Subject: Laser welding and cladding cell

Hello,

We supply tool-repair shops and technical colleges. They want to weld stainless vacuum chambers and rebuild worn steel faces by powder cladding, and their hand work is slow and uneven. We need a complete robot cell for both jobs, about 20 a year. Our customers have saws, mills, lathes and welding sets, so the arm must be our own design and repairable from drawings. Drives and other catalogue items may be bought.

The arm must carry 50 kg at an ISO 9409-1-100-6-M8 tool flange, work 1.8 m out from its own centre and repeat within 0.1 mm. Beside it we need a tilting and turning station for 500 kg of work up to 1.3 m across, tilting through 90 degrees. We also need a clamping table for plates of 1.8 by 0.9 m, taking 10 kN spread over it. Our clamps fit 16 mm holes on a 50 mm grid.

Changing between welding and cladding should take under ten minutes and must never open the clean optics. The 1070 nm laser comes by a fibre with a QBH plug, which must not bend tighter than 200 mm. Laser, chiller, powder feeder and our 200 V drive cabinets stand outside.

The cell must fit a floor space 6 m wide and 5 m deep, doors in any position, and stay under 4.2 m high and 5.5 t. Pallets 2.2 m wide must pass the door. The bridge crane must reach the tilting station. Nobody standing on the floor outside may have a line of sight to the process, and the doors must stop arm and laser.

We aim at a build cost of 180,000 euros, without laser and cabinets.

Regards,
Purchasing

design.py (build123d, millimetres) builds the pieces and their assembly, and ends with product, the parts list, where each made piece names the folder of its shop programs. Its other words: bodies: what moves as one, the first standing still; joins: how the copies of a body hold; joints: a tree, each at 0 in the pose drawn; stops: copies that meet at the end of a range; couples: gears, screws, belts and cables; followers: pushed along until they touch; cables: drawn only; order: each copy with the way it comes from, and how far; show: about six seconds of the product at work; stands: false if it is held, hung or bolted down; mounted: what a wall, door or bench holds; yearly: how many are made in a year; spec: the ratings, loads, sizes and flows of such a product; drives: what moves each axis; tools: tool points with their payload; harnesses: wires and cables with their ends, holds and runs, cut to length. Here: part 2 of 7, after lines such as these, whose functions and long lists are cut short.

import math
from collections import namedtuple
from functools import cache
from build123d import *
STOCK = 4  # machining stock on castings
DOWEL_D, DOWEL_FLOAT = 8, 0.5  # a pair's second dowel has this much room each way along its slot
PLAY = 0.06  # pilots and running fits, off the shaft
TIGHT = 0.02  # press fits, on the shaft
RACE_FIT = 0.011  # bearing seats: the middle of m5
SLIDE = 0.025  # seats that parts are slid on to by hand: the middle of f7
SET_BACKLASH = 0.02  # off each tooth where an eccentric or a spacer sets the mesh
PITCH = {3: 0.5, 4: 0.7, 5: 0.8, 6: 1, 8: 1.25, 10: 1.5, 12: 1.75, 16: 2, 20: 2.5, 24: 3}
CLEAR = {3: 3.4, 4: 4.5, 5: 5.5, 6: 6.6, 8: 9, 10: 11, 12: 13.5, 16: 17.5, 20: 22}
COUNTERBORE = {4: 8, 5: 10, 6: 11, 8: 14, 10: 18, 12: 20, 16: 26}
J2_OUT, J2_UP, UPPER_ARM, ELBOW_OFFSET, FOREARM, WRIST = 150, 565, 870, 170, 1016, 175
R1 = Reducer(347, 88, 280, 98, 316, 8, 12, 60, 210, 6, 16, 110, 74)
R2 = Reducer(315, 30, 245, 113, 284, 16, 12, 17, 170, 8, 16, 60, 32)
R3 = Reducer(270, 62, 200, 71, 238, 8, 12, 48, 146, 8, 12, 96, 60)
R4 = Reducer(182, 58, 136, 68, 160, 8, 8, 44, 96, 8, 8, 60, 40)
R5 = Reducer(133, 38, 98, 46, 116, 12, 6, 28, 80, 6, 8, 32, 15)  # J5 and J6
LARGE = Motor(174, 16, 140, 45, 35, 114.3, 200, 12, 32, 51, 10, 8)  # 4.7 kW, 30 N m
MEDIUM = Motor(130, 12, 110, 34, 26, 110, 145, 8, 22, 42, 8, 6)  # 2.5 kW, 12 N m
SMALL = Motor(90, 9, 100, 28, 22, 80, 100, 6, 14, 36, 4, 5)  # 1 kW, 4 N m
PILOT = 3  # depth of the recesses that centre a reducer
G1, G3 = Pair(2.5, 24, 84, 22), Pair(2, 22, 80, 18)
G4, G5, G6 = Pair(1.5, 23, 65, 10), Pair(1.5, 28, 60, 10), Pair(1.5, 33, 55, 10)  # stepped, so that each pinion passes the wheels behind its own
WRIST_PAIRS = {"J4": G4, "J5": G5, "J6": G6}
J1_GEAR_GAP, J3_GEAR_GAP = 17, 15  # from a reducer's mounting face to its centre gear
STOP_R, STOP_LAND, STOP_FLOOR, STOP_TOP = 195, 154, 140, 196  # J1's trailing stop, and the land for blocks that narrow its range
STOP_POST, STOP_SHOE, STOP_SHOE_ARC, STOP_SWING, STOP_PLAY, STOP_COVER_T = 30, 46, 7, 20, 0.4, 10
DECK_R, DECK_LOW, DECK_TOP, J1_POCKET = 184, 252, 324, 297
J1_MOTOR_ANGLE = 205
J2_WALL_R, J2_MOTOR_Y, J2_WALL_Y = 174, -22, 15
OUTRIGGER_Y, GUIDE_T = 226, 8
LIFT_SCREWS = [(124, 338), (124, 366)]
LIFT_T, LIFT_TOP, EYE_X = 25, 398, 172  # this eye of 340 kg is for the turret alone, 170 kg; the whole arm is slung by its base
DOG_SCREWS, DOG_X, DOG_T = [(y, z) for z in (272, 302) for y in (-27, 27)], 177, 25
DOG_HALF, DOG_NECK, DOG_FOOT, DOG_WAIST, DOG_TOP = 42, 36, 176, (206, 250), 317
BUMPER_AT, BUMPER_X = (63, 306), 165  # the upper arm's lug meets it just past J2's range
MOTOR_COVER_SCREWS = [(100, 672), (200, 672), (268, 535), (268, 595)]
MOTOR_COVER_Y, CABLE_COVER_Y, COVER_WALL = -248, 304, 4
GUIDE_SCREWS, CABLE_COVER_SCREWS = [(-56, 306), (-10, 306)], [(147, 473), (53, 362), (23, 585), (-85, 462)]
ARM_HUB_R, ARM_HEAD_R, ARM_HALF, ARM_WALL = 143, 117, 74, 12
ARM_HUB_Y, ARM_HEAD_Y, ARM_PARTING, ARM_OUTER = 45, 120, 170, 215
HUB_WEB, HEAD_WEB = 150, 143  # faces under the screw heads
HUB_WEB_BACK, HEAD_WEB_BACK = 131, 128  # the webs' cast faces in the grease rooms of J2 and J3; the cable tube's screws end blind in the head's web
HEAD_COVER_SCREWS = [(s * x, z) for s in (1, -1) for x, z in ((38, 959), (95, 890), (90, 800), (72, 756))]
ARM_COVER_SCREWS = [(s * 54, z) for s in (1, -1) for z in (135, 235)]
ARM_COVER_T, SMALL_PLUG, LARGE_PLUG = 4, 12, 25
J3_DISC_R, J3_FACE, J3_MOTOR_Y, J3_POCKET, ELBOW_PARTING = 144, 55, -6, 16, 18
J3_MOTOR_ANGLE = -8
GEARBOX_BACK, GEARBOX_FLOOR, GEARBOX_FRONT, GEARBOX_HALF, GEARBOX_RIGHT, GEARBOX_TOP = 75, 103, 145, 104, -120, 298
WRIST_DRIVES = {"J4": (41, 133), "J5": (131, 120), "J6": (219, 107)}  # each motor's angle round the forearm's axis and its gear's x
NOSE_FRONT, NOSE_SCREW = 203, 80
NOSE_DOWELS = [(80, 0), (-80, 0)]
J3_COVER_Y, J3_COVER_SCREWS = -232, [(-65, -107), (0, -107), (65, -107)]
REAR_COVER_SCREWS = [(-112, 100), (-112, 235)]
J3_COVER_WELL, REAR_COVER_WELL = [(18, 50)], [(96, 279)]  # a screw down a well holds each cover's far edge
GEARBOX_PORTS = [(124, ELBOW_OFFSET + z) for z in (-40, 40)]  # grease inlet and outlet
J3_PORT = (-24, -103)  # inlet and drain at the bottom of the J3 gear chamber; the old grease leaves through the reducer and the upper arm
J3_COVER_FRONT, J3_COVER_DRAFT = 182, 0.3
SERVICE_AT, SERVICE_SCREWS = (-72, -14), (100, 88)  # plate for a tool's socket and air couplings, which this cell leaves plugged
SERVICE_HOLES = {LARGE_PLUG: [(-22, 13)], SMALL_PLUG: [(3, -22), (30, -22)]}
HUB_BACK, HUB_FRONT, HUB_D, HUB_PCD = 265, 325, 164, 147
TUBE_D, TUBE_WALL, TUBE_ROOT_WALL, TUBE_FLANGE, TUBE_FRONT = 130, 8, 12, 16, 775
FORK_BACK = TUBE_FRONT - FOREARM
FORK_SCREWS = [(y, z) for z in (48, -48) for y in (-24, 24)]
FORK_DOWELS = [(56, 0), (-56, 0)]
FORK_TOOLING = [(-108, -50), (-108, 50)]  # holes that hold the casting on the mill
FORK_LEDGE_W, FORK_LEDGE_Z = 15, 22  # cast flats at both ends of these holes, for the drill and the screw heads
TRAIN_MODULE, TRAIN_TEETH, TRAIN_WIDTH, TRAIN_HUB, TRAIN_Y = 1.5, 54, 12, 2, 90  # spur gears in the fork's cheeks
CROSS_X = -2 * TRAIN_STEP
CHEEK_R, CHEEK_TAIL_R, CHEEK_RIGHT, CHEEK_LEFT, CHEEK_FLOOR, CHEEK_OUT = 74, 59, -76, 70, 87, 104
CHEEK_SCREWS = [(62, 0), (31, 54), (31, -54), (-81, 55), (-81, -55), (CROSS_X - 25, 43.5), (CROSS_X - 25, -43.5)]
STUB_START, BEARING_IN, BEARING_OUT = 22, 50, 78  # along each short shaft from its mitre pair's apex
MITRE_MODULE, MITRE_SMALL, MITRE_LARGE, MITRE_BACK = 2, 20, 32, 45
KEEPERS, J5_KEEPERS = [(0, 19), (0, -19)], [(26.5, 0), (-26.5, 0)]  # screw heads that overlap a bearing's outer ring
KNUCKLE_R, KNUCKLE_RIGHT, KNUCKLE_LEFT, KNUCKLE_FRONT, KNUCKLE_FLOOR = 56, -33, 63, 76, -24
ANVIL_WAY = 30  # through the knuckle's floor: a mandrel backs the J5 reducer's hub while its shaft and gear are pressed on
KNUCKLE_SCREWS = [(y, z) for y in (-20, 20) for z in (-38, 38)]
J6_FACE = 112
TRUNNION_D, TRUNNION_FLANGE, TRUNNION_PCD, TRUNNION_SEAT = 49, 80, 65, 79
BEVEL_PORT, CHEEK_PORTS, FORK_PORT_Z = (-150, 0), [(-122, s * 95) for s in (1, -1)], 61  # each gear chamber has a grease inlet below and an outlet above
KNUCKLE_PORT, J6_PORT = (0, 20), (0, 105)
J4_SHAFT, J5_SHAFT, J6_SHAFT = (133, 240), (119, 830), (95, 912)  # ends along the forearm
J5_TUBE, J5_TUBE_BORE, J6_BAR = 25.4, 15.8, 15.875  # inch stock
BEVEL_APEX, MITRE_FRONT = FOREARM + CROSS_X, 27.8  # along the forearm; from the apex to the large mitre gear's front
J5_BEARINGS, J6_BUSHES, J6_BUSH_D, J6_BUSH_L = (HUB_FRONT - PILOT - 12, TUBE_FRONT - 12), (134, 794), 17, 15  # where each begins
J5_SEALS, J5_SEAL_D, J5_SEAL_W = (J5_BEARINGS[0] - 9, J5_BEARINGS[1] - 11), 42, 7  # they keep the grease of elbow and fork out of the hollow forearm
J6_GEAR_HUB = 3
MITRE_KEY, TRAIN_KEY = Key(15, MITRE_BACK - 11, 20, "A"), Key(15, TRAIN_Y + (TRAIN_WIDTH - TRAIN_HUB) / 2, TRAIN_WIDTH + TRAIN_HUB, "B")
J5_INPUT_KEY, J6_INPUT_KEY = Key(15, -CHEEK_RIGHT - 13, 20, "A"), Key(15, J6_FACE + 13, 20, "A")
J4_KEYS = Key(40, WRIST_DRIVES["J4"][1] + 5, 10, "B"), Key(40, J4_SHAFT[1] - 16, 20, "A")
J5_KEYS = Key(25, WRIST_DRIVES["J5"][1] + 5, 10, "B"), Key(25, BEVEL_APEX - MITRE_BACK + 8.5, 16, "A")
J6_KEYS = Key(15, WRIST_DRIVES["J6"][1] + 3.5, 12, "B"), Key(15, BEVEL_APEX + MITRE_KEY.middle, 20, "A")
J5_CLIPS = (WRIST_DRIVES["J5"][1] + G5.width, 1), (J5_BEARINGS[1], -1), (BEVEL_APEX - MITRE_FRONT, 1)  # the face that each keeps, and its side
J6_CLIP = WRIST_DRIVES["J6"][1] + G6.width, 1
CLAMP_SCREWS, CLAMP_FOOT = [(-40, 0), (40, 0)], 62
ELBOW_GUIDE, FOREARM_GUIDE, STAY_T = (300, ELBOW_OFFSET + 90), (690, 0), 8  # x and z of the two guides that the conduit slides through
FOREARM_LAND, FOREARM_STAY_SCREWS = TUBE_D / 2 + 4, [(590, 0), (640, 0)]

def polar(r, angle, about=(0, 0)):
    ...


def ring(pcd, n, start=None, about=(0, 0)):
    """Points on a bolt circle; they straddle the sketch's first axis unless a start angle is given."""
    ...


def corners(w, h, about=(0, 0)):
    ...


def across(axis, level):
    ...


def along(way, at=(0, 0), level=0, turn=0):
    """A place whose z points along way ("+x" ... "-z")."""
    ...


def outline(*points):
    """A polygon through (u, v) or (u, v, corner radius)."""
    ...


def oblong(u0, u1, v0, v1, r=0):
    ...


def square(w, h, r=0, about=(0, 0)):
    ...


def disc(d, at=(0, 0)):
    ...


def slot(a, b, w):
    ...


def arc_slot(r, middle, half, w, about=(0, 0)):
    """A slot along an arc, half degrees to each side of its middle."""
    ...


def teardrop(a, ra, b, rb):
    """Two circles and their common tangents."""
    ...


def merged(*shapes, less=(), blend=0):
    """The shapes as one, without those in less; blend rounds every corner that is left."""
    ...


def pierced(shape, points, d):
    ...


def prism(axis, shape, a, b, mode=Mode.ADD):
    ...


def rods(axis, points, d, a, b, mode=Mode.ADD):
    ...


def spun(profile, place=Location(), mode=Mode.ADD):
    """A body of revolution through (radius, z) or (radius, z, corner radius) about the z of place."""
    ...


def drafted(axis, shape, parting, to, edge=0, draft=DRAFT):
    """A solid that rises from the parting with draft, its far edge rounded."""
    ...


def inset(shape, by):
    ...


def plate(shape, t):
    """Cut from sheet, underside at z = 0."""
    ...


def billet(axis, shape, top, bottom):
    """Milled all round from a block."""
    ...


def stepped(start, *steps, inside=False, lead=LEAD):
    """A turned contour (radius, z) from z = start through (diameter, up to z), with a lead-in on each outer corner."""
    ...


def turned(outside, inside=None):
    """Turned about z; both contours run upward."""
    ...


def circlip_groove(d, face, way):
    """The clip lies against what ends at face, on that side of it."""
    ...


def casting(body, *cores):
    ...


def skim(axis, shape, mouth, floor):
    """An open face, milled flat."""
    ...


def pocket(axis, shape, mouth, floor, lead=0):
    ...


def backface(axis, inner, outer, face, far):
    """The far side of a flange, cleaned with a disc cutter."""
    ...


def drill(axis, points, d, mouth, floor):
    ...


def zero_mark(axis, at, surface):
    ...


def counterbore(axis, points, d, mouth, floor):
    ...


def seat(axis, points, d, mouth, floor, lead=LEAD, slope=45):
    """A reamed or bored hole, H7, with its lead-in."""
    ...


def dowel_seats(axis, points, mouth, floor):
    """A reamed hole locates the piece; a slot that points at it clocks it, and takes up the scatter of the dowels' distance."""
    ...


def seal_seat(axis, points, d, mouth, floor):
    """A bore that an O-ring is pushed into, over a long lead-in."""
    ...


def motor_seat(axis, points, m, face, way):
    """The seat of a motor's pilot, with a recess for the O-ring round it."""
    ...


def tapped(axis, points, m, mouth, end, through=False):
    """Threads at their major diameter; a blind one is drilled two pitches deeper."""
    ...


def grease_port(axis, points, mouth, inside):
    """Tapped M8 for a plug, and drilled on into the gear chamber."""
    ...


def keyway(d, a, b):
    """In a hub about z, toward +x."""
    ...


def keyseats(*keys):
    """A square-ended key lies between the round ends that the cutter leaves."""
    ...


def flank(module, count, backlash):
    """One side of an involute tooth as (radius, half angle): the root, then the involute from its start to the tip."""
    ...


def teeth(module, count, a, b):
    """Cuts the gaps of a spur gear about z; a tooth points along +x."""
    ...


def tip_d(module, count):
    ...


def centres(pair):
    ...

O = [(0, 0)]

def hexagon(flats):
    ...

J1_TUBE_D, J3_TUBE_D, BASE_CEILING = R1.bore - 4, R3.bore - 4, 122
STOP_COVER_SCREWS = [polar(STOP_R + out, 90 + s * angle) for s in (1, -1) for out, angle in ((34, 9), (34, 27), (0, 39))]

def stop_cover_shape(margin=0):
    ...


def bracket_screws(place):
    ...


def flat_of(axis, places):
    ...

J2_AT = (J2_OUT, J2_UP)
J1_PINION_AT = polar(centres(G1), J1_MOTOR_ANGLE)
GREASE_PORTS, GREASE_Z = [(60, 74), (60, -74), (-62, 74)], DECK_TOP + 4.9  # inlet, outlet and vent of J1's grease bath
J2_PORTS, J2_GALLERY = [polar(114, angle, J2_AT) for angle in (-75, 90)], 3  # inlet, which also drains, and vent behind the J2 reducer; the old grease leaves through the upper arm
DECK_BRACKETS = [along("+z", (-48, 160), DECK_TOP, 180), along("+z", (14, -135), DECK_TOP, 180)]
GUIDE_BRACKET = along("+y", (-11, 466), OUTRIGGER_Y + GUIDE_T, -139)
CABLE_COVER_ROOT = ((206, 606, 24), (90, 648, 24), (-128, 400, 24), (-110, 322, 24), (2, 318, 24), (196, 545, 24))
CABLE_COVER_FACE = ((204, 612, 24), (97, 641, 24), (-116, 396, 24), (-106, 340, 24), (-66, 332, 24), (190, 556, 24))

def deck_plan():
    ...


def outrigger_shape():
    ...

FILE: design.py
def turret_body():
    wall = merged(disc(2 * J2_WALL_R, J2_AT), outline((40, 290), (166, 290), (300, 500), (40, 500)), blend=14)
    with BuildPart() as p:
        for to in (230, -230):
            add(drafted("y", oblong(-300, 300, DECK_LOW - 5.5, DECK_TOP + 6), 0, to, 0, 1))
        prism("z", deck_plan(), 200, 400, Mode.INTERSECT)
        add(drafted("y", wall, 0, J2_WALL_Y + STOCK, 3))
        add(drafted("y", wall, 0, J2_MOTOR_Y - STOCK, 3))
        add(drafted("y", outrigger_shape(), 0, OUTRIGGER_Y + STOCK, 3, 1))
    return p.part


def turret_core():
    """The J1 gear chamber and a hollow under the motor bed, on one print."""
    with BuildPart() as p:
        for to in (200, -200):
            add(drafted("y", oblong(-280, 161, 190, DECK_LOW + 4), 0, to, 0, 1))
        add(turret_body(), mode=Mode.SUBTRACT)
        spun([(0, 200), (144, 200), (142, J1_POCKET - STOCK, 6), (0, J1_POCKET - STOCK)])
        for at in ring(272, 8, J1_MOTOR_ANGLE - 135)[:6]:  # the wall stays full behind the stop dog
            add(drafted("z", disc(62, at), 200, J1_POCKET - STOCK - 1, 5, 1))
        add(drafted("z", outline((-134, 134, 5), (-241, 28, 10), (-238, -108, 20), (-150, -162, 10), (-122, -142, 10), (-172, -75, 60), (-188, 0, 60)), 200, J1_POCKET - STOCK, 2, 1))
    return p.part


def make_turret():
    j1_face, j2_face = DECK_LOW + PILOT, J2_WALL_Y - PILOT
    motor_bed = Pos(*J1_PINION_AT) * Rot(0, 0, J1_MOTOR_ANGLE) * oblong(-LARGE.side / 2 - 3, 160, -LARGE.side / 2 - 3, LARGE.side / 2 + 3, 14)
    with BuildPart() as p:
        casting(turret_body(), turret_core())
        skim("z", oblong(-263, 185, -187, 187), DECK_LOW - 6, DECK_LOW)
        seat("z", O, R1.d, DECK_LOW, j1_face)
        pocket("z", disc(224), j1_face, J1_POCKET)
        pocket("z", disc(72, J1_PINION_AT), j1_face, DECK_TOP - 3)
        seat("z", O, J1_TUBE_D + 15, J1_POCKET, J1_POCKET + 8)
        pocket("z", disc(J1_TUBE_D + 3), J1_POCKET + 8, DECK_TOP + 11)
        tapped("z", ring(R1.case_pcd, R1.case_n, J1_MOTOR_ANGLE + 22.5), R1.case_m, j1_face, j1_face + 24)
        tapped("z", GREASE_PORTS, 8, GREASE_Z, GREASE_Z - 12)
        drill("z", GREASE_PORTS, 8 - PITCH[8], GREASE_Z, J1_POCKET - STOCK)
        pocket("z", motor_bed, DECK_TOP + 10, DECK_TOP)
        motor_seat("z", [J1_PINION_AT], LARGE, DECK_TOP, -1)
        tapped("z", ring(LARGE.pcd, 4, J1_MOTOR_ANGLE + 45, J1_PINION_AT), LARGE.m, DECK_TOP, DECK_TOP - 17)
        for place in DECK_BRACKETS:
            pocket("z", square(48, 48, 11, flat_of("z", [place * Pos(18, 0)])[0]), DECK_TOP + 10, DECK_TOP)
            tapped("z", flat_of("z", bracket_screws(place)), 6, DECK_TOP, DECK_TOP - 12)
        pocket("y", disc(R2.d + 9, J2_AT), J2_WALL_Y + STOCK, J2_WALL_Y)
        seat("y", [J2_AT], R2.d, J2_WALL_Y, j2_face)
        pocket("y", disc(R2.out_d, J2_AT), j2_face, j2_face - J2_GALLERY)
        pocket("y", disc(R2.in_d + 12, J2_AT), j2_face - J2_GALLERY, J2_MOTOR_Y + 3)
        tapped("y", ring(R2.case_pcd, R2.case_n, about=J2_AT), R2.case_m, j2_face, j2_face - 21)
        skim("y", outrigger_shape(), OUTRIGGER_Y + STOCK, OUTRIGGER_Y)
        tapped("y", LIFT_SCREWS, 12, OUTRIGGER_Y, OUTRIGGER_Y - 24)
        tapped("y", GUIDE_SCREWS, 8, OUTRIGGER_Y, OUTRIGGER_Y - 15)
        pocket("y", oblong(38, 284, 464, 688, 12), J2_MOTOR_Y - STOCK, J2_MOTOR_Y)
        motor_seat("y", [J2_AT], LARGE, J2_MOTOR_Y, 1)
        tapped("y", ring(LARGE.pcd, 4, about=J2_AT), LARGE.m, J2_MOTOR_Y, J2_MOTOR_Y + 17)
        tapped("y", MOTOR_COVER_SCREWS, 5, J2_MOTOR_Y, J2_MOTOR_Y + 10)
        counterbore("y", J2_PORTS[:1], COUNTERBORE[8], J2_MOTOR_Y - STOCK, J2_MOTOR_Y)
        grease_port("y", J2_PORTS, J2_MOTOR_Y, j2_face - J2_GALLERY)
        pocket("x", oblong(-66, 66, 235, DOG_TOP + 2, 11), DECK_R + 2, DOG_X)
        tapped("x", DOG_SCREWS, 16, DOG_X, DOG_X - 23)
        zero_mark("x", (8, J2_UP), J2_OUT + J2_WALL_R)
        counterbore("x", [BUMPER_AT], 42, DECK_R + 1, BUMPER_X)
        tapped("x", [BUMPER_AT], 10, BUMPER_X, BUMPER_X - 15)
    return p.part


def make_grease_plug():
    with BuildPart() as p:
        rods("z", O, 8, -8, 0)
        prism("z", hexagon(13), 0, 6)
    return p.part


def make_j2_bumper():
    with BuildPart() as p:
        spun([(0, -12), (5, -12), (5, 0), (20, 0), (20, 30, 8), (0, 30)])
    return p.part


def make_j1_stop_dog():
    """Its foot takes the trailing stop along, which ends J1's travel 3 degrees past each end of its range.
    In an overrun the neck folds, at 50 to 70 kN, and takes 1.7 kJ in 30 degrees; the four M16 of class 12.9 bear 119 kN. A bent dog is replaced."""
    low, high = DOG_WAIST
    half = [(DOG_HALF, DOG_TOP, 8), (DOG_HALF, high, 4), (DOG_NECK / 2, high, 8), (DOG_NECK / 2, low, 8), (DOG_HALF, low, 4), (DOG_HALF, DOG_FOOT, 4)]
    with BuildPart() as p:
        plate(outline(*half, *[(-y, *rest) for y, *rest in half[::-1]]), DOG_T)
        drill("z", DOG_SCREWS, CLEAR[16], DOG_T, 0)
        zero_mark("z", (0, DOG_FOOT + 5), DOG_T)
    return p.part


def make_trailing_stop():
    """A post on a shoe that slides in the base's groove, so that J1 keeps its whole turn."""
    with BuildPart() as p:
        billet("z", arc_slot(STOP_R, 90, STOP_SHOE_ARC, STOP_SHOE), STOP_TOP, STOP_FLOOR)
        pocket("z", pierced(disc(150, (0, STOP_R)), [(0, STOP_R)], STOP_POST), STOP_TOP, STOP_LAND - STOP_PLAY)
    return p.part


def make_stop_cover():
    with BuildPart() as p:
        plate(merged(stop_cover_shape(), less=[arc_slot(STOP_R, 90, STOP_SWING + 0.5, STOP_POST + 2), *[disc(CLEAR[10], at) for at in STOP_COVER_SCREWS]]), STOP_COVER_T)
    return p.part


def make_lifting_plate():
    with BuildPart() as p:
        plate(outline((72, 322, 8), (140, 322, 8), (EYE_X + 22, LIFT_TOP - 30, 8), (EYE_X + 22, LIFT_TOP, 4), (110, LIFT_TOP, 8), (72, 352, 8)), LIFT_T)
        drill("z", LIFT_SCREWS, CLEAR[12], LIFT_T, 0)
        tapped("y", [(EYE_X, LIFT_T / 2)], 12, LIFT_TOP, LIFT_TOP - 24)
    return p.part


def make_eyebolt():
    """DIN 580 M12."""
    with BuildPart() as p:
        spun([(0, -20), (6, -20), (6, 0), (15, 0), (14, 8), (0, 10)])
        with Locations(along("+y", (0, 28))):
            Torus(21, 6)
    return p.part


def make_j2_motor_cover():
    side = outline((48, 660, 14), (48, 336, 8), (186, 336, 14), (258, 454, 14), (258, 660, 14))
    mouth = J2_MOTOR_Y - STOCK - 1
    with BuildPart() as room:
        prism("y", inset(side, COVER_WALL), mouth, MOTOR_COVER_Y + COVER_WALL)
        prism("x", outline((-260, 470), (-170, 330), (-260, 330)), 0, 300, Mode.SUBTRACT)
    with BuildPart() as p:
        prism("y", side, mouth, MOTOR_COVER_Y)
        prism("x", outline((-265, 470), (-175, 330), (-265, 330)), 0, 300, Mode.SUBTRACT)
        fillet([e for e in p.edges() if e.bounding_box().max.Y < -170 and e.bounding_box().min.Z > 440], 5)
        for at in MOTOR_COVER_SCREWS:
            prism("y", square(22, 28, 5, at), J2_MOTOR_Y, J2_MOTOR_Y - 8)
        add(room.part, mode=Mode.SUBTRACT)
        prism("y", oblong(40, 112, 330, 490), mouth, MOTOR_COVER_Y + 10, Mode.SUBTRACT)  # way in for the cables
        drill("y", MOTOR_COVER_SCREWS, CLEAR[5], J2_MOTOR_Y, J2_MOTOR_Y - 8)
    return p.part


def make_cable_guide():
    back = merged(outline(*CABLE_COVER_ROOT), oblong(-76, 10, 292, 345, 10), *[disc(24, at) for at in CABLE_COVER_SCREWS])
    with BuildPart() as p:
        plate(merged(back, less=[disc(170, J2_AT), slot((-78, 374), (-24, 374), 62), *[disc(CLEAR[8], at) for at in GUIDE_SCREWS]]), GUIDE_T)
        tapped("z", CABLE_COVER_SCREWS, 5, GUIDE_T, 0, through=True)
        tapped("z", flat_of("y", bracket_screws(GUIDE_BRACKET)), 6, GUIDE_T, 0, through=True)
    return p.part


def make_cable_cover():
    root = OUTRIGGER_Y + GUIDE_T
    with BuildPart() as p:
        for wall, mode in ((0, Mode.ADD), (COVER_WALL, Mode.SUBTRACT)):
            loft([across("y", root) * inset(outline(*CABLE_COVER_ROOT), wall), across("y", CABLE_COVER_Y - wall) * inset(outline(*CABLE_COVER_FACE), wall)], mode=mode)
            if not wall:
                rods("y", CABLE_COVER_SCREWS, 24, root, root + 5)
        drill("y", CABLE_COVER_SCREWS, CLEAR[5], root, root + 5)
    return p.part


# ======== Upper arm: z runs from J2 to J3
J3_AT = (0, UPPER_ARM)
ARM_BOSS_Y, ARM_WINDOW = 170, (0, 186)
ARM_BOSS = (4, ARM_WINDOW[1])
CLIP_BORE, CLIP_D, CLIP_REACH = 13, 19, 18  # a rubber-lined P clip, DIN 3016
HUB_TOOLING, HEAD_TOOLING = ring(80, 4), ring(102, 4, about=J3_AT)  # hold the casting on the mill; plugged, they are the grease outlets of J2 and J3
J3_GREASE_HOLE = HEAD_TOOLING[1]  # a drain tube reaches the outlet through the cover


def arm_side():
    half = [(ARM_HALF, 100), (ARM_HALF, 628, 150), (ARM_HEAD_R, 765, 200), (ARM_HEAD_R, UPPER_ARM)]
    beam = outline(*half, *[(-x, *rest) for x, *rest in half[::-1]])
    return merged(beam, disc(2 * ARM_HEAD_R, J3_AT), teardrop((0, 0), ARM_HUB_R, (0, 330), 56), blend=250)


def arm_solid(wall, edge):
    """The outside, or with a wall the room in it: the inner flank sweeps from the hub out to the head."""
    flank_line = outline((0, -200), (ARM_HUB_Y + 1 + wall, -200), (ARM_HUB_Y + 1 + wall, 160, 100), (96 + wall, 290, 300), (ARM_HEAD_Y - STOCK + wall, 700, 900), (ARM_HEAD_Y - STOCK + wall, 1050), (0, 1050))
    with BuildPart() as p:
        add(drafted("y", inset(arm_side(), wall), ARM_PARTING, 30))
        prism("x", flank_line, -200, 200, Mode.SUBTRACT)
        fillet([e for e in p.edges() if e.bounding_box().max.Y < ARM_PARTING - 1 and (e.bounding_box().size.Z > 0.01 or e.length < 3)], edge)
        add(drafted("y", inset(arm_side(), wall), ARM_PARTING, ARM_OUTER - 3 - wall, min(edge, 8)))
    return p.part


def head_cover_shape():
    return merged(disc(212, J3_AT), outline((-106, UPPER_ARM), (-106, 790, 150), (-94, 742, 14), (94, 742, 14), (106, 790, 150), (106, UPPER_ARM)))


def arm_cover_shape():
    return square(132, 126, 10, ARM_WINDOW)


def upper_arm_body():
    with BuildPart() as p:
        add(arm_solid(0, 11))
        for land in (head_cover_shape(), arm_cover_shape()):
            add(drafted("y", land, ARM_OUTER - 6, ARM_OUTER + STOCK))
        for to in (BUMPER_AT[0] - 5, ARM_PARTING + 3):  # stop lug; it runs on to the parting
            add(drafted("y", outline((60, 110), (110, 120), (136, 268, 8), (60, 276)), ARM_PARTING, to))
        add(drafted("y", disc(R2.out_d + 11), ARM_HUB_Y - 5, 119, 4, 2), mode=Mode.SUBTRACT)
        for at, back in (((0, 0), HUB_WEB_BACK), (J3_AT, HEAD_WEB_BACK)):
            add(drafted("y", disc(120, at), 110, back, 2, 2), mode=Mode.SUBTRACT)
    return p.part


def upper_arm_core():
    with BuildPart() as p:
        add(arm_solid(ARM_WALL, 6))
        prism("x", outline((0, -200), (250, -200), (250, 60), (HUB_WEB + STOCK, 60), (HUB_WEB + STOCK, 141, 8), (0, 141)), -200, 200, Mode.SUBTRACT)
        prism("x", outline((0, 690), (120, 690), (HEAD_WEB + STOCK, 760, 40), (HEAD_WEB + STOCK, 1050), (0, 1050)), -200, 200, Mode.SUBTRACT)
        add(drafted("y", square(36, 36, 8, ARM_BOSS), 50, ARM_BOSS_Y + 3), mode=Mode.SUBTRACT)
        for mouth, to in ((disc(224), HUB_WEB + STOCK), (disc(178, J3_AT), 190), (square(96, 104, 18, ARM_WINDOW), 190)):
            add(drafted("y", mouth, ARM_OUTER + 45, to, 0, 0.01))
    return p.part


def make_upper_arm():
    j2_out, j3_out = J2_WALL_Y - PILOT + R2.length, ARM_HEAD_Y + PILOT
    with BuildPart() as p:
        casting(upper_arm_body(), upper_arm_core())
        for ports, m, web, back in ((HUB_TOOLING, 8, HUB_WEB, HUB_WEB_BACK), (HEAD_TOOLING, 8, HEAD_WEB, HEAD_WEB_BACK), (O, 16, HUB_WEB, HUB_WEB_BACK)):  # the last passes the J2 motor's draw screw
            tapped("y", ports, m, web + STOCK, back, through=True)
        pocket("y", disc(R2.out_d + 3), 117, j2_out - PILOT)
        seat("y", O, R2.out_d, j2_out - PILOT, j2_out, lead=0)
        pocket("y", square(250, 290, 12, (0, UPPER_ARM - 15)), ARM_HEAD_Y - STOCK - 1, ARM_HEAD_Y)
        seat("y", [J3_AT], R3.out_d, ARM_HEAD_Y, j3_out)
        for land in (head_cover_shape(), arm_cover_shape()):
            skim("y", inset(land, -2), ARM_OUTER + STOCK, ARM_OUTER)
        counterbore("y", ring(R2.out_pcd, R2.out_n, 0), 30, HUB_WEB + STOCK, HUB_WEB)
        drill("y", ring(R2.out_pcd, R2.out_n, 0), CLEAR[R2.out_m], HUB_WEB, j2_out)
        counterbore("y", ring(R3.out_pcd, R3.out_n, 0, J3_AT), 25, HEAD_WEB + STOCK, HEAD_WEB)
        pocket("y", disc(J3_TUBE_D + 32, J3_AT), HEAD_WEB + STOCK, HEAD_WEB)
        seal_seat("y", [J3_AT], J3_TUBE_D, HEAD_WEB, HEAD_WEB_BACK - 1)
        pocket("y", oblong(-36, 36, -ARM_HUB_R - 23, 2 - ARM_HUB_R, 11), ARM_PARTING + 40, ARM_PARTING - 18)  # takes off the gate
        drill("y", ring(R3.out_pcd, R3.out_n, 0, J3_AT), CLEAR[R3.out_m], HEAD_WEB, j3_out)
        tapped("y", ring(J3_TUBE_D + 18, 3, about=J3_AT), 5, HEAD_WEB, HEAD_WEB - 8.5)
        pocket("y", square(48, 48, 11, ARM_BOSS), ARM_BOSS_Y + 3, ARM_BOSS_Y)
        tapped("y", [ARM_BOSS], 6, ARM_BOSS_Y, ARM_BOSS_Y - 13)
        tapped("y", HEAD_COVER_SCREWS + ARM_COVER_SCREWS, 5, ARM_OUTER, ARM_OUTER - 9.5)
        zero_mark("x", (ARM_HUB_Y + 20, 0), ARM_HUB_R - 2.5)
        zero_mark("x", (ARM_HEAD_Y + 14, UPPER_ARM), 0.5 - ARM_HEAD_R)
    return p.part


def make_harness_clip():
    """Its screw is at the origin; band and lining are drawn as one."""
    loop = (-CLIP_REACH, CLIP_D / 2)
    with BuildPart() as p:
        prism("y", merged(disc(CLIP_D, loop), oblong(-CLIP_REACH, 8, 0, 2), less=[disc(CLIP_BORE, loop)]), -7.5, 7.5)
        drill("z", O, CLEAR[6], 2, 0)
    return p.part


def flat_cover(shape, screws, t):
    with BuildPart() as p:
        plate(pierced(shape, screws, CLEAR[5]), t)
    return p.part


def make_j3_axis_cover():
    return flat_cover(pierced(head_cover_shape(), [J3_GREASE_HOLE], SMALL_PLUG), HEAD_COVER_SCREWS, ARM_COVER_T)


def make_arm_cover():
    return flat_cover(arm_cover_shape(), ARM_COVER_SCREWS, ARM_COVER_T)


# ======== Gears of J1, J3 and the wrist
def centre_gear(pair, r):
    with BuildPart() as p:
        turned(stepped(0, (tip_d(pair.module, pair.wheel), pair.width)), stepped(0, (r.bore + 4, pair.width - 8), (r.in_d + 4, pair.width), inside=True))
        drill("z", ring(r.in_d - 15, 6), CLEAR[6], pair.width - 8, 0)
        teeth(pair.module, pair.wheel, 0, pair.width)
    return p.part


def keyed_gear(module, count, width, bore, hub=0, hub_d=0):
    with BuildPart() as p:
        turned(stepped(-hub, *[(hub_d, 0)] * bool(hub), (tip_d(module, count), width)), stepped(-hub, (bore, width), inside=True))
        teeth(module, count, 0, width)
        keyway(bore, -hub, width)
    return p.part


J1_PINION_HUB = DECK_TOP - LARGE.shoulder - (DECK_LOW + PILOT + J1_GEAR_GAP + G1.width)
J3_PINION_HUB = J3_FACE - PILOT - J3_GEAR_GAP - G3.width - (J3_MOTOR_Y + MEDIUM.shoulder)


def make_j1_centre_gear():
    return centre_gear(G1, R1)


def make_j3_centre_gear():
    return centre_gear(G3, R3)


def make_j1_pinion():
    return keyed_gear(G1.module, G1.pinion, G1.width, LARGE.shaft, J1_PINION_HUB, 50)


def make_j3_pinion():
    return keyed_gear(G3.module, G3.pinion, G3.width, MEDIUM.shaft, J3_PINION_HUB, 36)


def wrist_pinion(joint):
    return keyed_gear(G4.module, WRIST_PAIRS[joint].pinion, G4.width, SMALL.shaft, WRIST_DRIVES[joint][1] - GEARBOX_BACK - SMALL.shoulder, 26)


def make_j4_pinion():
    return wrist_pinion("J4")


def make_j5_pinion():
    return wrist_pinion("J5")


def make_j6_pinion():
    return wrist_pinion("J6")


def make_j4_gear():
    return keyed_gear(G4.module, G4.wheel, G4.width, 40)


def make_j5_gear():
    return keyed_gear(G5.module, G5.wheel, G5.width, 25)


def make_j6_gear():
    return keyed_gear(G6.module, G6.wheel, G6.width, 15, J6_GEAR_HUB, 26)


def make_train_gear():
    with BuildPart() as p:
        add(keyed_gear(TRAIN_MODULE, TRAIN_TEETH, TRAIN_WIDTH, 15, TRAIN_HUB, 26))
        drill("z", ring(48, 6), 18, TRAIN_WIDTH, 0)
    return p.part


def make_idler_gear():
    with BuildPart() as p:
        turned(stepped(0, (tip_d(TRAIN_MODULE, TRAIN_TEETH), TRAIN_WIDTH)), stepped(0, (27, 3), (32 - RACE_FIT, TRAIN_WIDTH), inside=True))
        teeth(TRAIN_MODULE, TRAIN_TEETH, 0, TRAIN_WIDTH)
    return p.part


def make_idler_pin():
    with BuildPart() as p:
        turned(stepped(CHEEK_FLOOR - 10, (12 + 2 * TIGHT, CHEEK_FLOOR), (19, TRAIN_Y + 3), (15 + RACE_FIT, TRAIN_Y + TRAIN_WIDTH)))
    return p.part


def spacer(bore, d, length):
    """Backs a mitre gear against its bearing; its length sets the backlash."""
    with BuildPart() as p:
        turned(stepped(MITRE_BACK, (d, MITRE_BACK + length), lead=0.3), stepped(MITRE_BACK, (bore + 0.1, MITRE_BACK + length), inside=True, lead=0.3))
    return p.part


def make_gear_spacer():
    return spacer(15, 20, BEARING_IN - MITRE_BACK)


def make_long_gear_spacer():
    return spacer(25, 31, BEVEL_APEX - MITRE_BACK - TUBE_FRONT)


def short_shaft(end, outer_key):
    with BuildPart() as p:
        turned(stepped(STUB_START, (15 + RACE_FIT, BEARING_IN + 9), (19, BEARING_OUT), (15 + RACE_FIT, end)))
        keyseats(MITRE_KEY, outer_key)
    return p.part


def make_cross_shaft():
    return short_shaft(TRAIN_Y + TRAIN_WIDTH, TRAIN_KEY)


def make_j6_input_shaft():
    return short_shaft(J6_FACE + 26, J6_INPUT_KEY)


def make_j5_input_shaft():
    with BuildPart() as p:
        turned(stepped(-CHEEK_RIGHT - 26, (15 + RACE_FIT, -CHEEK_RIGHT), (22, TRAIN_Y - TRAIN_HUB), (15 + RACE_FIT, TRAIN_Y + TRAIN_WIDTH + 1)))
        keyseats(J5_INPUT_KEY, TRAIN_KEY)
    return p.part


def make_j4_shaft():
    with BuildPart() as p:
        turned(stepped(J4_SHAFT[0], (40 + TIGHT, J4_SHAFT[0] + G4.width), (45, NOSE_FRONT - PILOT), (40 + TIGHT, J4_SHAFT[1])), stepped(J4_SHAFT[0], (28, J4_SHAFT[1]), inside=True))
        keyseats(*J4_KEYS)
    return p.part


def make_j5_shaft():
    """Only the front bearing is pressed on, and locates it; the rear end is relieved, passes both seals under a fitting sleeve, and slides into its bearing with retaining compound."""
    (back, front), front_bearing = J5_SHAFT, J5_BEARINGS[1]
    with BuildPart() as p:
        turned(stepped(back, (25 - SLIDE, back + 16), (24.6, J5_SEALS[0] - 4), (25 - SLIDE, front_bearing - 3), (25 + RACE_FIT, front), lead=1),
               stepped(back, (J6_BUSH_D, J6_BUSHES[0] + J6_BUSH_L + 1), (J5_TUBE_BORE, J6_BUSHES[1] - 1), (J6_BUSH_D, front), inside=True, lead=0.6))
        for clip in J5_CLIPS:
            circlip_groove(25, *clip)
        keyseats(*J5_KEYS)
    return p.part


def make_j6_shaft():
    """f7 in its two bushes, relieved between them, and m5 only under the mitre gear and the front bearing."""
    back, front = J6_SHAFT
    with BuildPart() as p:
        turned(stepped(back, (15 - SLIDE, J6_BUSHES[0] + J6_BUSH_L + 5), (14.9, J6_BUSHES[1] - 5), (15 - SLIDE, BEVEL_APEX + 15), (15 + RACE_FIT, front), lead=1))
        circlip_groove(15, *J6_CLIP)
        keyseats(*J6_KEYS)
    return p.part


@cache
def make_mitre_gear(count, bore):
    """Straight mitre gear: the cone's apex is the origin, the hub lies toward +z, a tooth toward +x."""
    m, s, face = MITRE_MODULE, math.sqrt(0.5), 9
    r = m * count / 2
    inner = 1 - face * s / r
    cone = lambda up, k=1: ((r + up * s) * k, (r - up * s) * k)
    side = [(rho - r / s, half / s) for rho, half in flank(m, count / s, SET_BACKLASH)]
    side = [(-1.25 * m, side[0][1]), *[q for q in side[1:] if q[0] > -1.2 * m], (1.3 * m, 0.7 * side[-1][1])]
    gap = lambda k: Wire.make_polygon([(*polar(cone(up, k)[0], a), cone(up, k)[1]) for up, a in side + [(up, 360 / count - a) for up, a in side[::-1]]])
    space = Solid.make_loft([gap(inner - 0.03), gap(1.03)], ruled=True)
    hub = bore / 2 + 7
    with BuildPart() as p:
        spun([(bore / 2, cone(-2 * m, inner)[1]), cone(-2 * m, inner), cone(m, inner), cone(m), cone(-3 * m), (hub, cone(-3 * m)[1]), (hub, MITRE_BACK), (bore / 2, MITRE_BACK)])
        add([Rot(0, 0, k * 360 / count) * space for k in range(count)], mode=Mode.SUBTRACT)
        keyway(bore, 0, MITRE_BACK)
    return p.part


# ======== Elbow: the origin is on J3, x along the forearm
J3_PINION_AT = polar(centres(G3), J3_MOTOR_ANGLE)
J4_AT = (0, ELBOW_OFFSET)
WRIST_MOTORS = {joint: polar(centres(G4), angle, J4_AT) for joint, (angle, _) in WRIST_DRIVES.items()}
ELBOW_BRACKET = along("-y", (-70, 0), J3_MOTOR_Y, 225)
HOSE_BRACKET_SCREWS = [(92, 256), (128, 256), (106, 230)]

SERVICE_PLATE = Pos(J3_COVER_FRONT, J3_MOTOR_Y) * Rot(0, 0, -J3_COVER_DRAFT) * along("+x", (SERVICE_AT[0] - J3_MOTOR_Y, SERVICE_AT[1]))


def gear_chamber(about):
    return merged(disc(106, about), *[slot(about, polar(centres(G4), angle, about), 58) for angle, _ in WRIST_DRIVES.values()], blend=6)


def elbow_web(by=0):
    return inset(merged(disc(2 * J3_DISC_R), outline((-10, 140), (50, 165), (140, 165), (140, 62), (184, 62), (184, -98), (0, -98)), blend=14), by)


def elbow_body():
    block = oblong(GEARBOX_BACK - 4, GEARBOX_FRONT + 4, 63, GEARBOX_TOP + 2, 8)
    with BuildPart() as p:
        add(drafted("y", merged(disc(2 * J3_DISC_R), outline((-10, 140), (50, 165), (120, 165), (120, 70))), ELBOW_PARTING, J3_FACE + STOCK))
        add(drafted("y", elbow_web(), ELBOW_PARTING, 6, 4))
        add(drafted("y", elbow_web(), ELBOW_PARTING, ELBOW_PARTING + 4))
        add(drafted("y", merged(elbow_web(1), less=[oblong(-200, 200, 58, 300)], blend=8), ELBOW_PARTING, J3_MOTOR_Y - STOCK, 3))
        add(drafted("y", block, ELBOW_PARTING, GEARBOX_RIGHT - STOCK, 4, 1))
        add(drafted("y", merged(block, less=[disc(R3.d + 10)], blend=8), ELBOW_PARTING, GEARBOX_HALF, 4, 1))
        add(drafted("y", block, ELBOW_PARTING, J3_FACE - 1, 0, 1))
        add(drafted("y", disc(212), J3_FACE + STOCK + 1, J3_POCKET + STOCK, 6, 2), mode=Mode.SUBTRACT)
        for at in ring(210, 8, J3_MOTOR_ANGLE)[1:3]:
            add(drafted("y", disc(54, at), J3_FACE + STOCK + 1, J3_POCKET + STOCK + 1, 5, 2), mode=Mode.SUBTRACT)
    return p.part


def elbow_cores():
    """The wrist's gear chamber, and a hollow behind the top edge."""
    bosses = [square(50, 50, 0, at) for at in corners(184, 184, J4_AT)] + [square(50, 24, 0, (s * 94, ELBOW_OFFSET)) for s in (1, -1)] + [oblong(8, 100, 60, 118)]
    with BuildPart() as chamber:
        add(drafted("x", merged(square(184, 184, 0, J4_AT), less=bosses, blend=7), GEARBOX_FRONT + 10, GEARBOX_FLOOR + 3, 4, 1))
        for to in (100, -100):
            add(drafted("y", oblong(GEARBOX_FRONT, GEARBOX_FRONT + 60, 70, 270), ELBOW_PARTING, to, 0, 1))
        add(elbow_body() - drafted("x", merged(square(184, 184, 0, J4_AT), less=bosses, blend=7), GEARBOX_FRONT + 10, GEARBOX_FLOOR + 3, 4, 1), mode=Mode.SUBTRACT)
    with BuildPart() as hollow:
        for to in (90, -98):
            add(drafted("y", oblong(20, GEARBOX_FRONT - 22, 267, 292, 8), ELBOW_PARTING, to, 4, 1))
    return chamber.part, hollow.part


def make_elbow_housing():
    j3_face, nose = J3_FACE - PILOT, corners(2 * NOSE_SCREW, 2 * NOSE_SCREW, J4_AT)
    with BuildPart() as p:
        casting(elbow_body(), *elbow_cores())
        pocket("y", disc(R3.d + 8), J3_FACE + STOCK, J3_FACE)
        seat("y", O, R3.d, J3_FACE, j3_face)
        pocket("y", disc(172), j3_face, J3_POCKET)
        pocket("y", disc(54, J3_PINION_AT), j3_face, J3_MOTOR_Y + 3)
        pocket("y", disc(22, J3_PORT), j3_face, J3_POCKET)
        seat("y", O, J3_TUBE_D + 16, J3_POCKET, J3_POCKET - 8)
        pocket("y", disc(J3_TUBE_D + 3), J3_POCKET - 8, J3_MOTOR_Y - 1)
        tapped("y", ring(R3.case_pcd, R3.case_n, J3_MOTOR_ANGLE + 22.5), R3.case_m, j3_face, j3_face - 25)
        skim("y", oblong(60, 160, 62, 305), GEARBOX_RIGHT - STOCK, GEARBOX_RIGHT)
        pocket("y", oblong(-160, 200, -150, 61, 11), J3_MOTOR_Y - STOCK, J3_MOTOR_Y)
        motor_seat("y", [J3_PINION_AT], MEDIUM, J3_MOTOR_Y, 1)
        tapped("y", ring(MEDIUM.pcd, 4, about=J3_PINION_AT), MEDIUM.m, J3_MOTOR_Y, J3_MOTOR_Y + 15)
        tapped("y", flat_of("y", bracket_screws(ELBOW_BRACKET)), 6, J3_MOTOR_Y, J3_MOTOR_Y + 12)
        tapped("y", J3_COVER_SCREWS + J3_COVER_WELL, 5, J3_MOTOR_Y, J3_MOTOR_Y + 10)
        grease_port("y", [J3_PORT], J3_MOTOR_Y, J3_POCKET)
        tapped("y", HOSE_BRACKET_SCREWS, 8, GEARBOX_RIGHT, GEARBOX_RIGHT + 14)
        tapped("y", GEARBOX_PORTS, 8, GEARBOX_RIGHT, GEARBOX_RIGHT + 12)
        drill("y", GEARBOX_PORTS, 8 - PITCH[8], GEARBOX_RIGHT, GEARBOX_RIGHT + 30)
        skim("x", oblong(-12, 30, -100, 64), 190, J3_COVER_FRONT)
        pocket("x", oblong(-140, 120, 62.5, 315, 11), GEARBOX_FRONT + 5, GEARBOX_FRONT)
        pocket("x", gear_chamber(J4_AT), GEARBOX_FRONT, GEARBOX_FLOOR)
        seat("x", [J4_AT], 32, GEARBOX_FLOOR, GEARBOX_FLOOR - 9)
        counterbore("x", [J4_AT], 26, GEARBOX_FLOOR - 9, GEARBOX_FLOOR - 10)
        for at in WRIST_MOTORS.values():
            pocket("x", disc(56, at), GEARBOX_FLOOR, GEARBOX_BACK + 3)
        tapped("x", nose, 10, GEARBOX_FRONT, GEARBOX_FRONT - 23)
        seat("x", [(y, z + ELBOW_OFFSET) for y, z in NOSE_DOWELS], DOWEL_D, GEARBOX_FRONT, GEARBOX_FRONT - 12)
        pocket("x", outline((-140, 61, 11), (-40, 61, 6), (-40, 80), (-6, 80, 5.5), (-6, 167.5), (120, 167.5, 11), (120, 315, 11), (-140, 315, 11)), GEARBOX_BACK - 5, GEARBOX_BACK)
        motor_seat("x", list(WRIST_MOTORS.values()), SMALL, GEARBOX_BACK, 1)
        tapped("x", [at for centre in WRIST_MOTORS.values() for at in ring(SMALL.pcd, 4, about=centre)], SMALL.m, GEARBOX_BACK, GEARBOX_BACK + 13)
        tapped("x", REAR_COVER_SCREWS + REAR_COVER_WELL, 5, GEARBOX_BACK, GEARBOX_BACK + 10)
        zero_mark("x", (J3_FACE - 6, 0), 0.5 - J3_DISC_R)
    return p.part


def make_gearbox_nose():
    j4_face, screws = NOSE_FRONT - PILOT, corners(2 * NOSE_SCREW, 2 * NOSE_SCREW)
    with BuildPart() as p:
        billet("x", square(2 * GEARBOX_HALF - 2, 2 * GEARBOX_HALF - 2, 34), GEARBOX_FRONT, NOSE_FRONT)
        pocket("x", pierced(disc(290), O, R4.d + 14), NOSE_FRONT, GEARBOX_FRONT + 30)
        seat("x", O, R4.d, NOSE_FRONT, j4_face)
        counterbore("x", O, 50, j4_face, GEARBOX_FRONT + 9)
        tapped("x", ring(R4.case_pcd, R4.case_n), R4.case_m, j4_face, j4_face - 19)
        drill("x", screws, CLEAR[10], GEARBOX_FRONT + 30, GEARBOX_FRONT)
        pocket("x", gear_chamber((0, 0)), GEARBOX_FRONT, GEARBOX_FRONT + 10)
        dowel_seats("x", NOSE_DOWELS, GEARBOX_FRONT, GEARBOX_FRONT + 10)
        zero_mark("z", (NOSE_FRONT - 7, 0), R4.d / 2 + 7)
    return p.part


def make_j3_motor_cover():
    side = outline((-128, 62, 8), (-128, -40, 30), (-92, -96, 20), (J3_COVER_FRONT, -96, 16), (J3_COVER_FRONT, 62, 16))
    with BuildPart() as p:
        add(drafted("y", side, J3_MOTOR_Y, J3_COVER_Y, 6, J3_COVER_DRAFT))
        for at in J3_COVER_SCREWS:
            prism("y", square(22, 26, 5, at), J3_MOTOR_Y, J3_MOTOR_Y - 8)
        add(drafted("y", inset(side, COVER_WALL), J3_MOTOR_Y, J3_COVER_Y + COVER_WALL, 2, J3_COVER_DRAFT), mode=Mode.SUBTRACT)
        prism("z", oblong(-120, GEARBOX_BACK - 8, COVER_WALL - GEARBOX_HALF, 0), 55, 70, Mode.SUBTRACT)  # cable way
        prism("y", square(18, 20, 4, J3_COVER_WELL[0]), J3_MOTOR_Y, J3_COVER_Y + 3)
        counterbore("y", J3_COVER_WELL, 11, J3_COVER_Y, J3_MOTOR_Y - 8)
        drill("y", J3_COVER_SCREWS + J3_COVER_WELL, CLEAR[5], J3_MOTOR_Y, J3_MOTOR_Y - 8)
        extrude(SERVICE_PLATE * merged(square(80, 68, 8), *[disc(CLEAR[5], at) for at in corners(*SERVICE_SCREWS)]), 2 * COVER_WALL, both=True, mode=Mode.SUBTRACT)
    return p.part


def make_service_plate():
    shape = merged(square(SERVICE_SCREWS[0] + 16, SERVICE_SCREWS[1] + 16, 6), less=[disc(d, at) for d, points in SERVICE_HOLES.items() for at in points])
    return flat_cover(shape, corners(*SERVICE_SCREWS), ARM_COVER_T)


def wrist_motor_hood(wall):
    side = outline((120, 0), (120, GEARBOX_TOP), (-100, GEARBOX_TOP, 30), (-162, 250, 30), (-162, 150, 40), (-104, 0))
    plan = outline((120, -GEARBOX_HALF), (120, GEARBOX_HALF), (-100, GEARBOX_HALF, 30), (-200, 0), (-200, -GEARBOX_HALF))
    with BuildPart() as p:
        prism("y", inset(side, wall), -150, 150)
        prism("z", inset(plan, wall), 64 - wall, 400, Mode.INTERSECT)
        prism("x", square(500, 900), GEARBOX_BACK + wall, 200, Mode.SUBTRACT)
        fillet([e for e in p.edges() if e.center().Z > 65 and e.center().X < GEARBOX_BACK - 1 and e.bounding_box().size.Y < 100], 12 - wall)
    return p.part


def make_wrist_motor_cover():
    with BuildPart() as well:
        prism("x", square(18, 18, 4, REAR_COVER_WELL[0]), GEARBOX_BACK, -170)
        add(wrist_motor_hood(2), mode=Mode.INTERSECT)
    with BuildPart() as p:
        add(wrist_motor_hood(0))
        for at in REAR_COVER_SCREWS:
            prism("x", square(20, 24, 4, at), GEARBOX_BACK, GEARBOX_BACK - 8)
        add(wrist_motor_hood(COVER_WALL), mode=Mode.SUBTRACT)
        prism("y", merged(disc(2 * J3_DISC_R + 5), oblong(-20, 100, 0, 169)), 2, J3_FACE + STOCK + 2, Mode.SUBTRACT)
        prism("y", merged(disc(R3.d + 6), oblong(0, 100, 0, R3.d / 2 + 3), oblong(GEARBOX_BACK - 7, 100, 0, 180)), J3_FACE, 120, Mode.SUBTRACT)
        add(well.part)
        counterbore("x", REAR_COVER_WELL, COUNTERBORE[5], -170, GEARBOX_BACK - 8)
        drill("x", REAR_COVER_SCREWS + REAR_COVER_WELL, CLEAR[5], GEARBOX_BACK, GEARBOX_BACK - 8)
    return p.part


def guide_screws(at):
    return [(at[0], at[1] + z) for z, _ in CLAMP_SCREWS]


def make_hose_bracket():
    x, z = ELBOW_GUIDE
    shape = outline((GEARBOX_BACK + 3, z - 54, 6), (x + 26, z - 54, 6), (x + 26, z + 54, 6), (x - 60, z + 54, 30), (GEARBOX_BACK + 3, GEARBOX_TOP, 6))
    return flat(pierced(shape, HOSE_BRACKET_SCREWS + guide_screws(ELBOW_GUIDE), CLEAR[8]), STAY_T)


# ======== Forearm: x along J4 from J3
def make_forearm_hub():
    with BuildPart() as p:
        turned(stepped(HUB_BACK, (R4.out_d + 12, HUB_BACK + 12), (HUB_D, HUB_FRONT), lead=2), stepped(HUB_BACK, (R4.out_d, HUB_BACK + PILOT), (J5_SEAL_D - 4, J5_SEALS[0]), (J5_SEAL_D, J5_BEARINGS[0]), (47, HUB_FRONT - PILOT), (120, HUB_FRONT), inside=True))
        counterbore("z", ring(R4.out_pcd, R4.out_n, 0), COUNTERBORE[8], HUB_FRONT - PILOT, HUB_BACK + PILOT + 35)
        drill("z", ring(R4.out_pcd, R4.out_n, 0), CLEAR[8], HUB_BACK + PILOT + 35, HUB_BACK + PILOT)
        tapped("z", ring(HUB_PCD, 8), 8, HUB_FRONT, HUB_FRONT - 17)
        tapped("z", J5_KEEPERS, 4, HUB_FRONT - PILOT, HUB_FRONT - PILOT - 10)
        zero_mark("y", (0, HUB_BACK + 7), R4.out_d / 2 + 6)
    return p.part


def forearm_body():
    r, back, front = TUBE_D / 2, HUB_FRONT - 2.5 - STOCK, TUBE_FRONT + STOCK
    with BuildPart() as p:
        spun([(0, back), (HUB_D / 2, back), (HUB_D / 2 - 1, HUB_FRONT + TUBE_FLANGE + 2, 3), (r, HUB_FRONT + TUBE_FLANGE + 3, 4), (r, 365, 20), (r + 2, 385, 20), (r, front), (0, front)], along("+x"))
        prism("z", outline((back + 0.2, 0), (back + 2, -100), (front - 2, -100), (front - 0.2, 0), (front - 2, 100), (back + 2, 100)), -100, 100, Mode.INTERSECT)
        for to in (FOREARM_LAND, -FOREARM_LAND):  # lands along both flanks
            add(drafted("y", oblong(450, 720, -21, 21, 10), 0, to, 3))
    return p.part


def forearm_core():
    r, root = TUBE_D / 2 - TUBE_WALL, TUBE_D / 2 - TUBE_ROOT_WALL
    with BuildPart() as p:
        spun([(0, HUB_FRONT - 70), (root, HUB_FRONT - 70), (root, HUB_FRONT + 25, 20), (r, HUB_FRONT + 55, 20), (r, TUBE_FRONT - 60, 10), (38, TUBE_FRONT - 34, 6), (18, TUBE_FRONT - 30, 4), (18, TUBE_FRONT + 50), (0, TUBE_FRONT + 50)], along("+x"))
    return p.part


def make_forearm():
    with BuildPart() as p:
        casting(forearm_body(), forearm_core())
        skim("x", disc(HUB_D + 4), HUB_FRONT - 9, HUB_FRONT - 2.5)
        pocket("x", pierced(disc(HUB_D + 20), O, 120 - PLAY), HUB_FRONT - 2.5, HUB_FRONT)
        drill("x", ring(HUB_PCD, 8), CLEAR[8], HUB_FRONT, HUB_FRONT + TUBE_FLANGE + 4)
        backface("x", TUBE_D + 2, HUB_D + 4, HUB_FRONT + TUBE_FLANGE, HUB_FRONT + TUBE_FLANGE + 8)
        skim("x", disc(TUBE_D + 8), TUBE_FRONT + STOCK + 2, TUBE_FRONT)
        seat("x", O, 47, TUBE_FRONT, J5_BEARINGS[1])
        seat("x", O, J5_SEAL_D, J5_BEARINGS[1], J5_SEALS[1])
        counterbore("x", O, J5_SEAL_D - 3, J5_SEALS[1], TUBE_FRONT - 36)
        tapped("x", J5_KEEPERS, 4, TUBE_FRONT, TUBE_FRONT - 10)
        tapped("x", FORK_SCREWS, 8, TUBE_FRONT, TUBE_FRONT - 19)
        seat("x", FORK_DOWELS, DOWEL_D, TUBE_FRONT, TUBE_FRONT - 12)
        tapped("y", FOREARM_STAY_SCREWS, 8, -FOREARM_LAND, TUBE_WALL + 1 - TUBE_D / 2, through=True)
    return p.part


def make_forearm_stay():
    """Carries the front guide on the forearm's right land."""
    (x, z), back = FOREARM_GUIDE, FOREARM_STAY_SCREWS[0][0] - 18
    shape = outline((back, -18, 6), (x - 26, z - 54, 6), (x + 26, z - 54, 6), (x + 26, z + 54, 6), (x - 26, z + 54, 6), (back, 18, 6))
    return flat(pierced(shape, FOREARM_STAY_SCREWS + guide_screws(FOREARM_GUIDE), CLEAR[8]), STAY_T)


# ======== Wrist: the origin is where J4, J5 and J6 meet
def cheek_shape():
    return teardrop((0, 0), CHEEK_R, (CROSS_X, 0), CHEEK_TAIL_R)


def fork_gap(far):
    """What the wrist's nose sweeps, from the side."""
    return outline((-97, -15, 12), (-97, 15, 12), (-97 - (far - 15) * 0.7, far), (far, far), (far, -far), (-97 - (far - 15) * 0.7, -far))


def fork_body():
    with BuildPart() as p:
        for side in (1, -1):
            add(drafted("y", cheek_shape(), 0, side * (CHEEK_OUT + STOCK), 3, 1))
        spun([(0, FORK_BACK - STOCK - 2), (TUBE_D / 2, FORK_BACK - STOCK), (TUBE_D / 2, FORK_BACK + 22, 20), (54, CROSS_X), (0, CROSS_X)], along("+x"))
        for side in (1, -1):
            add(drafted("y", slot((CROSS_X, 0), (0, 0), 83), side * (CHEEK_OUT + STOCK), side * (CHEEK_FLOOR + 3), 3, 2), mode=Mode.SUBTRACT)
    return p.part


def fork_cores():
    with BuildPart() as gap:
        prism("y", fork_gap(115), CHEEK_RIGHT + 3, CHEEK_LEFT)
        for x, y in FORK_TOOLING:
            for s in (1, -1):
                add(drafted("z", slot((x, y), (x + FORK_LEDGE_W, y), FORK_LEDGE_W), s * CHEEK_TAIL_R, s * FORK_LEDGE_Z, 1))
    with BuildPart() as chamber:
        prism("x", square(94, 71, 18), FORK_BACK - 70, CROSS_X + 37)
        fillet(chamber.faces().sort_by(Axis.X)[-1].edges(), 2)
        rods("x", O, 38, CROSS_X, CROSS_X + 47)
    with BuildPart() as screw_room:
        prism("z", oblong(FORK_BACK + 14, FORK_BACK + 60, -38, 38, 6), 41, 100)
    return gap.part, chamber.part, screw_room.part, screw_room.part.mirror(Plane.XY)


def make_wrist_fork():
    cross, idler = (CROSS_X, 0), (CROSS_X / 2, 0)
    with BuildPart() as p:
        casting(fork_body(), *fork_cores())
        drill("z", FORK_TOOLING, CLEAR[6], 40, -40)
        skim("x", disc(TUBE_D + 4), FORK_BACK - STOCK - 2, FORK_BACK)
        drill("x", FORK_SCREWS, CLEAR[8], FORK_BACK, FORK_BACK + 14)
        dowel_seats("x", FORK_DOWELS, FORK_BACK, FORK_BACK + 10)
        seat("x", O, 32 - TIGHT, CROSS_X + 47, CROSS_X + BEARING_IN + 9, lead=0)  # N7: this ring alone locates the J6 shaft
        counterbore("x", O, 26, CROSS_X + BEARING_IN + 9, CROSS_X + BEARING_IN + 10)
        drill("x", FORK_SCREWS, 9, -114, FORK_BACK + 58)  # for the key
        for s in (1, -1):
            skim("y", inset(cheek_shape(), -2), s * (CHEEK_OUT + STOCK), s * CHEEK_OUT)
            pocket("y", slot(cross, (0, 0), 89), s * CHEEK_OUT, s * CHEEK_FLOOR)
            seat("y", [cross], 32, s * CHEEK_FLOOR, s * BEARING_IN)
            counterbore("y", [cross], 26, s * BEARING_IN, s * 45)
            seat("y", [idler], 12, s * CHEEK_FLOOR, s * (CHEEK_LEFT - 1))
            tapped("y", [(CROSS_X + x, z) for x, z in KEEPERS], 4, s * CHEEK_FLOOR, s * (CHEEK_FLOOR - 10))
            tapped("y", CHEEK_SCREWS, 5, s * CHEEK_OUT, s * (CHEEK_OUT - 10))
        seat("y", O, TRUNNION_FLANGE, CHEEK_FLOOR, TRUNNION_SEAT)
        counterbore("y", O, 50, TRUNNION_SEAT, CHEEK_LEFT - 1)
        tapped("y", ring(TRUNNION_PCD, 4), 5, TRUNNION_SEAT, CHEEK_LEFT, through=True)
        seat("y", O, 50, -CHEEK_FLOOR, CHEEK_RIGHT + 4)
        counterbore("y", ring(R5.case_pcd, R5.case_n), COUNTERBORE[6], -CHEEK_OUT, CHEEK_RIGHT - 7)
        drill("y", ring(R5.case_pcd, R5.case_n), CLEAR[6], CHEEK_RIGHT - 7, CHEEK_RIGHT + 3)
        for s in (1, -1):  # the reducer's face, milled from above and from below
            pocket("z", oblong(-92, 100, CHEEK_RIGHT, CHEEK_RIGHT + 24, 11), s * (CHEEK_R + 1), 0)
            grease_port("z", [BEVEL_PORT], s * (FORK_PORT_Z + 1), s * 35)
            grease_port("z", CHEEK_PORTS, s * (FORK_PORT_Z + 1), s * 44)
        zero_mark("z", (0, CHEEK_LEFT + 7), CHEEK_R - 1)
    return p.part


def make_cheek_cover():
    return flat_cover(inset(cheek_shape(), 3), CHEEK_SCREWS, ARM_COVER_T)


def make_trunnion():
    """Carries the knuckle's left bearing outside and the J6 cross shaft inside."""
    with BuildPart() as p:
        turned(stepped(BEARING_IN - 2, (45 + RACE_FIT, KNUCKLE_LEFT), (TRUNNION_D, TRUNNION_SEAT), (TRUNNION_FLANGE - PLAY, CHEEK_FLOOR)), stepped(BEARING_IN - 2, (26, BEARING_IN), (32, CHEEK_FLOOR), inside=True))
        counterbore("z", ring(TRUNNION_PCD, 4), COUNTERBORE[5], CHEEK_FLOOR, TRUNNION_SEAT + 3)
        drill("z", ring(TRUNNION_PCD, 4), CLEAR[5], TRUNNION_SEAT + 3, TRUNNION_SEAT)
        tapped("z", KEEPERS, 4, CHEEK_FLOOR, CHEEK_FLOOR - 10)
    return p.part


def make_knuckle():
    screws = ring(R5.out_pcd, R5.out_n, 0)[1:]  # the sixth would cross the J6 shaft
    with BuildPart() as p:
        billet("y", merged(disc(2 * KNUCKLE_R), oblong(0, KNUCKLE_FRONT, -KNUCKLE_R, KNUCKLE_R)), KNUCKLE_LEFT, KNUCKLE_RIGHT)
        seat("y", O, 58, KNUCKLE_LEFT, KNUCKLE_LEFT - 7)
        pocket("y", disc(52), KNUCKLE_LEFT - 7, KNUCKLE_FLOOR)
        counterbore("y", screws, COUNTERBORE[8], KNUCKLE_LEFT, KNUCKLE_RIGHT + PILOT + 35)
        drill("y", screws, CLEAR[8], KNUCKLE_RIGHT + PILOT + 35, KNUCKLE_RIGHT + PILOT)
        seat("y", O, R5.out_d, KNUCKLE_RIGHT, KNUCKLE_RIGHT + PILOT)
        pocket("y", disc(ANVIL_WAY), KNUCKLE_RIGHT + PILOT, KNUCKLE_FLOOR + 1)
        seat("x", O, 48, KNUCKLE_FRONT, 0)
        tapped("x", KNUCKLE_SCREWS, 8, KNUCKLE_FRONT, KNUCKLE_FRONT - 19)
        for s in (1, -1):
            grease_port("z", [KNUCKLE_PORT], s * KNUCKLE_R, s * 25)
        zero_mark("z", (0, KNUCKLE_LEFT - 6), KNUCKLE_R)
    return p.part
